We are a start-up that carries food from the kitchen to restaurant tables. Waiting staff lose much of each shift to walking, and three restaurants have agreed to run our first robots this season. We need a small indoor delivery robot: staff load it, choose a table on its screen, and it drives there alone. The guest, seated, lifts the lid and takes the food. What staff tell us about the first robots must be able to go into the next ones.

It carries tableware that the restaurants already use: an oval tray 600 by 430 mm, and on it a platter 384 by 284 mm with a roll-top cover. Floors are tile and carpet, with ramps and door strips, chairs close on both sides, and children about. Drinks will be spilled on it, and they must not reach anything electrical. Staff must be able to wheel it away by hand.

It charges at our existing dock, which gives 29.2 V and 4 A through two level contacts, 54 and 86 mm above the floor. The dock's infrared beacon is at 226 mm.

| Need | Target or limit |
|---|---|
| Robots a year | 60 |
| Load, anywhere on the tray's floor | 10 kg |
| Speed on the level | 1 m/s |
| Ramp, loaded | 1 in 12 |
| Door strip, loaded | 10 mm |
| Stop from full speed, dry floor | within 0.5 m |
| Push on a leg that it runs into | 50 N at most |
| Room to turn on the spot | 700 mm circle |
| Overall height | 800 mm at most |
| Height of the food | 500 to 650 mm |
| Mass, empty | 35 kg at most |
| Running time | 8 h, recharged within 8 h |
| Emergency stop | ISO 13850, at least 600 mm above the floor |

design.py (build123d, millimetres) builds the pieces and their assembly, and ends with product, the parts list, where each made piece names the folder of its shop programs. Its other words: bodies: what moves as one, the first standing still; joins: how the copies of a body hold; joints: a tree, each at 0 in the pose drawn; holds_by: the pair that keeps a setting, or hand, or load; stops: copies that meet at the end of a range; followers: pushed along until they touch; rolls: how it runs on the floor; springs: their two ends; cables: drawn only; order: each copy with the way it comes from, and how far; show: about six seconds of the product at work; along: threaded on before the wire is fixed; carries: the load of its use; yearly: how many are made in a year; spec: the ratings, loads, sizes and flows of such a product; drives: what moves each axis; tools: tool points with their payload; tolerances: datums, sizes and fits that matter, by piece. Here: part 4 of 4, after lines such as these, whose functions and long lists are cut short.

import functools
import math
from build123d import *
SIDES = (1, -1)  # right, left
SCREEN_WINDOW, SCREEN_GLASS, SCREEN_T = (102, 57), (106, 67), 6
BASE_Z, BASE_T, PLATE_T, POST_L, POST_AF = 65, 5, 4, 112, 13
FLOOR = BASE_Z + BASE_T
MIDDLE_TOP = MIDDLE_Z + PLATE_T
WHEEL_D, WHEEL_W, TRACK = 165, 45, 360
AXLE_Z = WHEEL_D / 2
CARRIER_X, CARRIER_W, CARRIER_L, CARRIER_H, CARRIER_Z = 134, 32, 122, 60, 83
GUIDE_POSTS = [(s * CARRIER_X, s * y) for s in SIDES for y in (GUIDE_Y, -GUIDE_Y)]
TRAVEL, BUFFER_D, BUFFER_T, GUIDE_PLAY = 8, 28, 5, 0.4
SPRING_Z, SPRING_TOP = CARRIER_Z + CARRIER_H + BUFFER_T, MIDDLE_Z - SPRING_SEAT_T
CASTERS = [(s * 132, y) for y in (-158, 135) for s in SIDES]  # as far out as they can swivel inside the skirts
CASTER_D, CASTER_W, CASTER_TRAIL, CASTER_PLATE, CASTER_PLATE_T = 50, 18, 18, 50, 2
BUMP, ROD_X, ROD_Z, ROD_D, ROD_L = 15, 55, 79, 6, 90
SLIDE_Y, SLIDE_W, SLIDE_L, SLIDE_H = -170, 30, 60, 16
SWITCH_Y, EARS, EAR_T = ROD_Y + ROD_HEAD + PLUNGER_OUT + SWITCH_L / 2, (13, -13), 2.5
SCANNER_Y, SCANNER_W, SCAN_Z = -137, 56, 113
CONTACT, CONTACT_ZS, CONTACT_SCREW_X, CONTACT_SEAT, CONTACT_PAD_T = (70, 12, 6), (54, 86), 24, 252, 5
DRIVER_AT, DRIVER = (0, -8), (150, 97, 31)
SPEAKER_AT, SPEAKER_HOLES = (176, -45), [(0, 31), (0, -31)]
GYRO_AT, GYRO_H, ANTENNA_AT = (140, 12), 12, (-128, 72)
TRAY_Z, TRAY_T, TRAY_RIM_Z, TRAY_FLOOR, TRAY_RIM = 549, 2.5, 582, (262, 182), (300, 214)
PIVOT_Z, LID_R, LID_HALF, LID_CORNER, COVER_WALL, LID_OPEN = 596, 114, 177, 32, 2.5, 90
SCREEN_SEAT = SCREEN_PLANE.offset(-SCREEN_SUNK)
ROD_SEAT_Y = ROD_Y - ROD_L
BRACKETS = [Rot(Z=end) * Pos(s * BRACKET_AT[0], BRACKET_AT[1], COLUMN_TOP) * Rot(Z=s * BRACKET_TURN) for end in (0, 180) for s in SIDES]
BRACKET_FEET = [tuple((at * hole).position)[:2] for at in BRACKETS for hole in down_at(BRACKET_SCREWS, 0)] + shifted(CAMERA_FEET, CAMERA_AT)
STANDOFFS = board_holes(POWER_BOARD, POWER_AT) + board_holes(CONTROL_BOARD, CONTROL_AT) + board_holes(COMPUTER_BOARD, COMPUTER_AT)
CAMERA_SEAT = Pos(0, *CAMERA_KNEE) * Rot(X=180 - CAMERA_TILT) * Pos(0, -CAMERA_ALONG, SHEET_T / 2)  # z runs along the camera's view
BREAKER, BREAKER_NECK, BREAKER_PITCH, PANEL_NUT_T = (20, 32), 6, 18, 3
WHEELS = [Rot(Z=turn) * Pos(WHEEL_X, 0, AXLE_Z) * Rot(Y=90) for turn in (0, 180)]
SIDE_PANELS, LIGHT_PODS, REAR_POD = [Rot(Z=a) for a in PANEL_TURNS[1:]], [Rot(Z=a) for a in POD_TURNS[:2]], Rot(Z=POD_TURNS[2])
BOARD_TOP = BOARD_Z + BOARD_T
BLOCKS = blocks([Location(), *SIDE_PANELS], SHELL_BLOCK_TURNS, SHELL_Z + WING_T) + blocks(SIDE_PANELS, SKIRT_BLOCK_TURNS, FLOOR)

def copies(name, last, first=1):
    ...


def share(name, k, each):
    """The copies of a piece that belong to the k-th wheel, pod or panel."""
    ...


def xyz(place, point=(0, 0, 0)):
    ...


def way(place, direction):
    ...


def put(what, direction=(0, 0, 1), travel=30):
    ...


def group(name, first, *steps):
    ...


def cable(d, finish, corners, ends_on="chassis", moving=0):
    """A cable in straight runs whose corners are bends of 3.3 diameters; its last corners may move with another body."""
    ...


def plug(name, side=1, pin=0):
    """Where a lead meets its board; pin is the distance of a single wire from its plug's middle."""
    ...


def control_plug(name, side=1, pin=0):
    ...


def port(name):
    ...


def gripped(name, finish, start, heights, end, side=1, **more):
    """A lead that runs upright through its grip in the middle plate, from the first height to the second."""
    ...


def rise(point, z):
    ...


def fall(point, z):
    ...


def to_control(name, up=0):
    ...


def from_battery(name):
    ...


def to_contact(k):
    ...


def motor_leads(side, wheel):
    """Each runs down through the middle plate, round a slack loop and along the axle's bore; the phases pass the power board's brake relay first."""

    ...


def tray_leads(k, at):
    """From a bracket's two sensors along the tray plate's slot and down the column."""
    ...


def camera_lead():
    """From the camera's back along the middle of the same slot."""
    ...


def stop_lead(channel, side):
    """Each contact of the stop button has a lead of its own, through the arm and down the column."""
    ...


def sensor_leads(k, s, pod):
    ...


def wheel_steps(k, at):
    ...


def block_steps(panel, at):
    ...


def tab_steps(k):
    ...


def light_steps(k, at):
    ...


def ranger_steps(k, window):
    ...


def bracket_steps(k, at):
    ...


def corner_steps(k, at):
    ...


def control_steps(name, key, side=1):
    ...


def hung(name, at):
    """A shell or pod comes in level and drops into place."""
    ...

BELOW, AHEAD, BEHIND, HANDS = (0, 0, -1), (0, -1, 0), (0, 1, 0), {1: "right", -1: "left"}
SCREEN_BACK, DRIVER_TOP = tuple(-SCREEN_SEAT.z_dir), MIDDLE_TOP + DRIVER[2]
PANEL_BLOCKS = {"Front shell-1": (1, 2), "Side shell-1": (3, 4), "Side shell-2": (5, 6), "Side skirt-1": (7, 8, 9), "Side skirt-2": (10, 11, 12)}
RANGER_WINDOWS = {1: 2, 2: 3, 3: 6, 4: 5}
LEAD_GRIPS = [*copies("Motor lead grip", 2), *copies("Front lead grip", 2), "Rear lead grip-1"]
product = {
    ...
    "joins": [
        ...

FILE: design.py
        *[[ring, f"{seat}-{k}", "press"] for k in (1, 2) for ring, seat in zip(share("Bearing outer ring", k, 2), ("Hub cover", "Hub"))],
        *[[nut, "Middle plate-1", "press"] for nut in copies("Standoff", len(STANDOFFS)) + copies("Driver nut", 4) + copies("Module nut", 6)],
        *[[nut, "Top plate-1", "press"] for nut in copies("Column nut", 4)],
        *[[peg, "Tray plate-1", "press"] for peg in copies("Tray peg", 4)],
        *[[nut, "Stop arm-1", "press"] for nut in copies("Arm insert", 4)],
        *[[nut, nose, "press"] for k, nose in enumerate(("Right nose-1", "Left nose-1"), 1) for nut in [*share("Lip insert", k, 2), f"Rod insert-{k}"]],
        *[[nut, skirt, "press"] for k, skirt in enumerate(("Corner skirt-1", "Corner skirt-2", "Dock skirt-1"), 1) for nut in share("Corner insert", k, 2)],
        *[[nut, pod, "press"] for k, pod in enumerate(("Light pod-1", "Light pod-2", "Service pod-1"), 1) for nut in share("Pod insert", k, 2)],
        *[[nut, "Screen surround-1", "press"] for nut in copies("Screen insert", 4)],
        *[[f"Block insert-{n}", f"Shell block-{n}", "press"] for n in range(1, len(BLOCKS) + 1)],
        *[[f"Shell block-{n}", panel, "glue"] for panel, numbers in PANEL_BLOCKS.items() for n in numbers],
        *[[window, skirt, "glue"] for k, skirt in enumerate(("Corner skirt-1", "Corner skirt-2", "Dock skirt-1"), 1) for window in share("Skirt window", k, 2)],
        *[[f"Ranger-{k}", f"Skirt window-{n}", "glue"] for k, n in RANGER_WINDOWS.items()],
        ["Front rail-1", "Front shell-1", "glue"], ["Screen surround-1", "Front shell-1", "glue"], ["Deck inset-1", "Deck-1", "glue"], ["Front sleeve-1", "Rear sleeve-1", "glue"],
        ["Column tube-1", "Foot flange-1", "weld"], ["Head flange-1", "Column tube-1", "weld"],  # TIG fillets
        # The sleeve's halves are bonded in their trimming jigs. Its foot is bedded in sealant, which fills the groove round it, so that spills stay on the deck
        ["Front sleeve-1", "Deck-1", "glue"], ["Rear sleeve-1", "Deck-1", "glue"],
        ["Platter-1", "Tray-1", "rests"], ["Cover-1", "Platter-1", "rests"],
    ],
    "joints": [
        *[{"name": f"{hand} springing", "type": "slide", "on": "chassis", "moves": f"{hand} carrier", "at": [s * CARRIER_X, 0, AXLE_Z], "axis": [0, 0, 1], "range": [-TRAVEL, TRAVEL]} for s, hand in HANDS.items()],
        *[{"name": f"{hand} wheel", "type": "hinge", "on": f"{hand} carrier", "moves": f"{hand} wheel", "at": [s * TRACK / 2, 0, AXLE_Z], "axis": [1, 0, 0]} for s, hand in HANDS.items()],
        *[{"name": f"swivel {k}", "type": "hinge", "on": "chassis", "moves": f"caster fork {k}", "at": [x, y, BASE_Z], "axis": [0, 0, 1]} for k, (x, y) in enumerate(CASTERS, 1)],
        *[{"name": f"caster {k}", "type": "hinge", "on": f"caster fork {k}", "moves": f"caster wheel {k}", "at": [x, y + CASTER_TRAIL, CASTER_D / 2], "axis": [1, 0, 0]} for k, (x, y) in enumerate(CASTERS, 1)],
        # Struck at a corner, the bumper also swings up to 1.6 degrees in its guides, and trips that side's switch alone
        {"name": "bumper", "type": "slide", "on": "chassis", "moves": "bumper", "at": [0, SLIDE_Y, ROD_Z], "axis": [0, 1, 0], "range": [0, BUMP]},
        *[{"name": f"plunger {k}", "type": "slide", "on": "chassis", "moves": f"plunger {k}", "at": [s * ROD_X, SWITCH_Y, ROD_Z], "axis": [0, 1, 0], "range": [0, BUMP + 1]} for k, s in enumerate(SIDES, 1)],
        {"name": "lid", "type": "hinge", "on": "chassis", "moves": "lid", "at": [0, 0, PIVOT_Z], "axis": [-1, 0, 0], "range": [0, LID_OPEN], "holds_by": "hand"},
    ],
    "stops": [
        *[{"joint": f"{hand} springing", "at": at, "between": between} for k, hand in enumerate(HANDS.values(), 1) for at, between in ((-TRAVEL, [f"Carrier-{k}", f"Buffer-{2 * k}"]), (TRAVEL, [f"Buffer-{2 * k + 4}", f"Spring guide-{2 * k}"]))],
        {"joint": "bumper", "at": 0, "between": ["Bumper rod-1", "Bumper guide-1"]},
        {"joint": "bumper", "at": BUMP, "between": ["Bumper pad-1", "Base plate-1"]},
        {"joint": "lid", "at": 0, "between": ["Lid-1", "Platter-1"]},
        {"joint": "lid", "at": LID_OPEN, "between": ["Lid-1", "Cover-1"]},
    ],
    "followers": [{"joint": f"plunger {k}", "between": [f"Switch plunger-{k}", f"Bumper rod-{k}"], "toward": -1} for k in (1, 2)],
    "springs": [
        *[{"copy": f"Wheel spring-{k}", "from": [f"{HANDS[1 if x > 0 else -1]} carrier", [x, y, SPRING_Z]], "to": ["chassis", [x, y, SPRING_TOP]]} for k, (x, y) in enumerate(GUIDE_POSTS, 1)],
        *[{"copy": f"Bumper spring-{k}", "from": ["bumper", [s * ROD_X, ROD_SEAT_Y, ROD_Z]], "to": ["chassis", [s * ROD_X, SLIDE_Y - SLIDE_L / 2, ROD_Z]]} for k, s in enumerate(SIDES, 1)],
    ],
    # Direct drive: 116 rpm is 1 m/s, the controller's limit. It reverses and takes sills at 0.3 m/s, and slows to 0.15 m/s beside what its sensors see, except a door frame at a sill.
    # It brakes at 2 m/s2, with 3.3 Nm a wheel at most, and down a ramp at 1.5 m/s2, with 3.8 Nm. The rear casters would lift at 3.5 m/s2 empty, 2.9 loaded, and 2.5 with the load 50 forward; down a ramp at 0.8 less.
    # A stop from 1 m/s takes 0.3 m, 0.4 m down a ramp, or 0.7 m loaded on wet tile; the depth camera sees an edge 1.7 m before the casters reach it.
    # The bumper trips after 1 of its 15 mm; the stop from 0.15 m/s takes 7 more, or 13 if the driver lags by 50 ms.
    # There is no holding brake. Without power each motor brakes into a resistor, with 2.8 Nm at most: 0.5 m from 1 m/s, and no skid.
    # After 1 s or more the resistors are shorted, and it creeps at 0.2 m/s on 5 degrees. With the brake release turned it rolls freely.
    "drives": [{"joint": f"{hand} wheel", "by": [f"Stator-{k}", f"Rotor-{k}"], "rated": 3, "peak": 8, "speed": 695, "brake": False} for k, hand in enumerate(HANDS.values(), 1)],
    "rolls": {"along": [0, -1, 0], "wheels": [["right wheel", "Tyre-1"], ["left wheel", "Tyre-2"], *[[f"caster {k}", f"Caster wheel-{k}"] for k in range(1, 5)]]},
    "tools": [{"on": "Tray-1", "at": [0, 0, TRAY_Z + TRAY_T], "payload_kg": 10}],
    "carries": [{"on": ["Tray-1"], "newtons": 100}],
    # Rails: the battery gives 25.6 V through the 20 A breaker on the rear pod, which also isolates it and is reset from outside.
    #   Motor rail, 25.6 V, 13 A at most: through the main relay to the driver, by 2 x 2.5 mm2. Just before that closes, the control board precharges it for 1 s through a PTC and a resistor.
    #   Logic rail, 25.6 V, 1.2 A: through a 5 A fuse and the main switch to the computer, the control board, the stop button and the bumper's loop.
    #   5 V, 0.4 A: from the control board's converter to its chips and sensors. 5 V, 1.1 A: from the computer's USB ports to scanner, depth camera, screen and gyro.
    #   Charging, 29.2 V, 4 A: from the socket or the dock contacts through a diode and a 7.5 A fuse; both are dead until a charger feeds them.
    # Each motor: a channel of the driver, 11 A peak, through its brake relay and by three sleeved 1 mm2 PTFE wires through its axle; its encoder and Hall lead runs beside them.
    # Stop button (stop category 1), two contacts on two leads: by the halt lead A makes the driver brake at once, and after 0.7 s or more opens the main relay; B then parts the motors from the driver.
    # The relays close only while the control board enables them: after a stop it waits for a reset on the screen, for both contacts to agree, and for the motor rail to have fallen, which shows that the main relay has not welded.
    # The charger's plug earths the socket's pilot pin, which keeps the relays open; so does the brake release. The sense lead tells the control board of both stop contacts, motor rail, socket and dock.
    # The bumper switches pass the logic rail, behind a 0.2 A PTC, to the driver's forward-limit input by the limit lead, without software; like the quick stop, it is a 24 V input.
    # The control board reads them too, with four drop sensors, four sonars, four rangers and the dock receiver, and switches the four LED strips together.
    # A lead of several cores is drawn as one cable, and without its plugs
    "cables": [
        gripped("battery plus", "red PVC", from_battery("battery plus"), (125, 212), to_control("breaker", -BREAKER_PITCH / 2)[1:]),
        cable(4, "red PVC", [*rise(plug("battery", pin=3.6), 244), *to_control("breaker", BREAKER_PITCH / 2)]),
        gripped("battery minus", "black PVC", from_battery("battery minus"), (125, 224), fall(plug("battery", pin=-3.6), 224)),
        gripped("gauge", "violet PVC", from_battery("gauge"), (125, 258), fall(plug("gauge"), 258)),
        cable(7, "red PVC", [*rise(plug("driver"), 244), *fall((plug("driver")[0], DRIVER_AT[1] + 22, DRIVER_TOP), 244)]),
        cable(3, "yellow PVC", [*rise(plug("halt"), 228), *fall((plug("halt")[0], DRIVER_AT[1] + 36, DRIVER_TOP), 228)]),
        cable(4, "grey PVC", [*rise(plug("sense"), 236), *fall(control_plug("sense"), 236)]),
        cable(3, "yellow PVC", [*rise(plug("limit"), 230), *fall((plug("limit")[0], DRIVER_AT[1] - 36, DRIVER_TOP), 230)]),
        cable(6, "black PVC", [*rise(plug("release"), 252), (-30, 160, 252), *to_control("release")]),
        stop_lead("A", -1), stop_lead("B", 1), camera_lead(),
        cable(4, "black PVC", [*rise(plug("switch"), 238), *to_control("switch")]),
        cable(2.5, "grey PVC", [*rise(plug("receiver"), 252), (0, 150, 252), *to_control("receiver")]),
        gripped("socket", "black PVC", rise(plug("socket"), 226), (226, 152), to_control("socket")),
        gripped("dock plus", "red PVC", rise(plug("dock", pin=2), 219), (219, CONTACT_ZS[1]), to_contact(1)),
        gripped("dock minus", "black PVC", rise(plug("dock", pin=-2), 214), (214, CONTACT_ZS[0]), to_contact(0)),
        cable(4, "red PVC", [*rise(plug("computer"), 234), *fall(port("supply"), 234)]),
        cable(4, "red PVC", [*rise(plug("control"), 228), *fall(plug("supply"), 228)]),
        cable(3.5, "violet PVC", [*rise(port("can"), 236), *fall((-52, DRIVER_AT[1] - 26, DRIVER_TOP), 236)]),
        cable(3.5, "violet PVC", [*rise((-40, DRIVER_AT[1] - 26, DRIVER_TOP), 236), *fall(plug("can"), 236)]),
        cable(3.5, "black PVC", [*rise(port("gyro"), 244), *fall((*GYRO_AT, MIDDLE_TOP + GYRO_H), 244)]),
        cable(2, "black PVC", [(ANTENNA_AT[0], ANTENNA_AT[1] - 8, MIDDLE_TOP + 4), (ANTENNA_AT[0], 54, MIDDLE_TOP + 4), (-128, 40, 214), *fall((-150, 4, BOARD_TOP), 214)]),
        cable(2.5, "black PVC", [*rise(port("speaker"), 246), *fall((SPEAKER_AT[0] - 20, SPEAKER_AT[1] + 20, MIDDLE_TOP + 22), 246)]),
        cable(4, "black PVC", [*rise(port("screen"), 262), (0, -120, 262), *[xyz(SCREEN_SEAT.location, (0, -6, -SCREEN_T - 8 - back)) for back in (30, 0)]]),
        gripped("scanner", "blue PVC", [*rise(port("scanner"), 232), (-84, -96, 232)], (232, 168), [(0, -94, 168), (0, -94, FLOOR + 14), (0, SCANNER_Y + SCANNER_W / 2, FLOOR + 14)], -1),
        *[lead for s, at in zip(SIDES, WHEELS) for lead in motor_leads(s, at)],
        *[lead for k, at in enumerate(BRACKETS) for lead in tray_leads(k, at)],
        *[lead for k, (s, pod) in enumerate(zip(SIDES, LIGHT_PODS)) for lead in sensor_leads(k, s, pod)],
    ],
    # Wheels, battery, skirts and shells go on last, and each comes off again by screws from below. Plugs, fuses, boards and the pods' screws lie behind the shells;
    # a pod comes off with deck and column in place.
    "order": [
        {"put": ["Base plate-1"]},
        *[put([f"Caster {part}-{k}" for part in ("plate", "fork", "wheel")], BELOW) for k in range(1, 5)],
        put(copies("Caster screw", 16), BELOW, 70),
        put("Grommet-1"), put(copies("Buffer", 4)),
        *[step for k in (1, 2) for step in (group(f"carrier {k}", f"Carrier-{k}", put(share("Bush", k, 2), BELOW, 65)), put(f"@carrier {k}"))],
        put(copies("Buffer", 8, 5)), put(copies("Guide post", 4), travel=90), put(copies("Post screw", 8, 5), BELOW), put(copies("Wheel spring", 4), travel=40), put(copies("Spring guide", 4)),
        put(["Right fender-1", "Left fender-1"]), put(copies("Fender screw", 6), travel=90),
        group(
            "bumper", "Lip-1",
            *[step for k, hand in enumerate(("Right", "Left"), 1) for step in (group(f"nose {k}", f"{hand} nose-1", put(share("Lip insert", k, 2), BELOW), put([f"Rod insert-{k}", f"Bumper pad-{k}"], BEHIND, 80)), put(f"@nose {k}"))],
            put(copies("Lip screw", 4), BELOW), put(copies("Bumper spring", 2), BEHIND, 70), put(copies("Bumper guide", 2), BEHIND, 40), put(copies("Bumper rod", 2), BEHIND, 110),
        ),
        put("@bumper", AHEAD, 100), put(copies("Guide screw", 4)),
        *[put([f"Bumper switch-{k}", f"Switch plunger-{k}"]) for k in (1, 2)],
        put(copies("Sensor screw", 4)),
        put("Scanner-1", travel=60), put(copies("Scanner screw", 4), BELOW),
        *[step for k in (1, 2) for step in (group(f"strap {k}", f"Battery strap-{k}", put(f"Battery pad-{k}", BELOW, 90)), put(f"@strap {k}"))],
        put(copies("Strap screw", 4), travel=90), put(copies("Frame post", 4)), put(copies("Post screw", 4), BELOW),
        group(
            "middle deck", "Middle plate-1", put(copies("Standoff", len(STANDOFFS)), BELOW), put(copies("Driver nut", 4) + copies("Module nut", 6), BELOW), put(LEAD_GRIPS),
            put(copies("Frame post", 8, 5)), put(copies("Post screw", 20, 17), BELOW),
        ),
        put("@middle deck"), put(copies("Post screw", 16, 9)),
        put(["Motor driver-1", "Speaker-1", "Gyro-1", "Antenna-1", "Power board-1", "Control board-1", "Computer-1"], travel=120), put(copies("Driver screw", 4) + copies("Module screw", 6) + copies("Board screw", len(STANDOFFS))),
        group("top", "Top plate-1", put(copies("Column nut", 4), BELOW), put("Column grommet-1"), put(copies("Shell peg", 6))), put("@top"), put(copies("Top screw", 4)),
        group("deck", "Deck-1", put(copies("Deck rest", 6), BELOW), put("Deck inset-1"), put("Deck seal-1")), put("@deck"), put(copies("Deck screw", 4)),
        group("sleeve", "Front sleeve-1", put("Rear sleeve-1", BEHIND)), put("@sleeve"),
        group("column", "Foot flange-1", put("Column tube-1"), put("Head flange-1")), put("@column", travel=250), put(copies("Column screw", 4), travel=260),
        group(
            "tray plate", "Tray plate-1", put(copies("Tray peg", 4), BELOW), *[step for k, at in enumerate(BRACKETS, 1) for step in bracket_steps(k, at)],
            group("camera", "Camera bracket-1", put("Depth camera-1", way(CAMERA_SEAT, (0, 0, 1)), 10), put(copies("Camera screw", 2), way(CAMERA_SEAT, BELOW), 10)), put("@camera", BELOW),
            put(copies("Bracket screw", len(BRACKET_FEET)), BELOW),
            group("stop", "Stop arm-1", put(copies("Arm insert", 4)), put("Stop button-1", travel=45), put("Stop button nut-1", BELOW, 95)), put("@stop", BELOW), put(copies("Arm screw", 4)),
        ),
        put("@tray plate", travel=50), put(copies("Plate screw", 4)),
        *[step for k, at in enumerate(LIGHT_PODS, 1) for step in (light_steps(k, at), hung(f"@pod {k}", at))],
        group(
            "service pod", "Service pod-1", *tab_steps(3), *control_steps("Brake release", "release"), *control_steps("Main switch", "switch"), *control_steps("Dock receiver", "receiver"),
            *control_steps("Breaker", "breaker", -1), *control_steps("Charge socket", "socket"),
        ),
        hung("@service pod", REAR_POD), put(copies("Rim screw", 6)),
        *[step for k, at in enumerate(LIGHT_PODS, 1) for step in (corner_steps(k, at), put(f"@corner {k}", way(at, AHEAD), 40))],
        group(
            "dock", "Dock skirt-1", put(share("Corner insert", 3, 2), BELOW, 40), put(copies("Dock contact", 2), BEHIND), put(copies("Contact screw", 4), AHEAD),
            put(copies("Ring terminal", 2), AHEAD), put(copies("Terminal screw", 2), AHEAD), *[step for k in (3, 4) for step in ranger_steps(k, RANGER_WINDOWS[k])],
        ),
        put("@dock", BEHIND, 40), put(copies("Corner screw", 6), BELOW, 40),
        *[step for k, at in enumerate(SIDE_PANELS, 1) for step in (group(f"skirt {k}", f"Side skirt-{k}", *block_steps(f"Side skirt-{k}", at)), put(f"@skirt {k}", way(at, AHEAD), 50))],
        put(copies("Skirt screw", 6), BELOW, 40),
        *[step for k, at in enumerate(WHEELS, 1) for step in (wheel_steps(k, at), put(f"@wheel {k}", BELOW, 140), put(f"Axle clamp-{k}", BELOW, 50), put(share("Clamp screw", k, 4), BELOW, 50))],
        put("Battery-1", BELOW, 120), put("Battery cradle-1", BELOW, 50), put(copies("Cradle screw", 6), BELOW),
        group(
            "front", "Front shell-1",
            group("display", "Screen surround-1", put(copies("Screen insert", 4), SCREEN_BACK), put("Screen-1", SCREEN_BACK), put(copies("Screen screw", 4), SCREEN_BACK)),
            put("@display", BEHIND, 90), put("Front rail-1", BEHIND, 60), *block_steps("Front shell-1", Location()),
        ),
        hung("@front", Location()),
        *[step for k, at in enumerate(SIDE_PANELS, 1) for step in (
            group(f"side {k}", f"Side shell-{k}", put([f"Side rail-{k}", f"Wheel guard-{k}"], way(at, BEHIND), 60), *block_steps(f"Side shell-{k}", at)), hung(f"@side {k}", at))],
        put(copies("Shell screw", 6), BELOW, 100), {"put": copies("Nose cap", 2), "path": [[0, 0, 7], [0, -60, 0]]},
        put("Tray mat-1"), put("Tray-1"),
        *[step for k in range(1, 5) for step in (group(f"tray nut {k}", f"Tray nut-{k}", put(f"Tray washer-{k}", BELOW, 10)), put(f"@tray nut {k}"))],
        put("Platter-1", travel=40), put(["Cover-1", "Lid-1"]),
    ],
    "show": [
        {"move": {"roll": 600}, "seconds": 1.6},
        {"light": True, "seconds": 0.4},
        {"move": {"lid": LID_OPEN}, "seconds": 1.1},
        {"move": {"lid": 0}, "seconds": 0.9},
        {"move": {"roll": 0, **{f"swivel {k}": 180 for k in range(1, 5)}}, "seconds": 2},
    ],
    "spec": {"grams": 30000, "size": [604, None, 712], "volts": 24, "watts": 200, "ip": 20, "run_hours": 8},
}
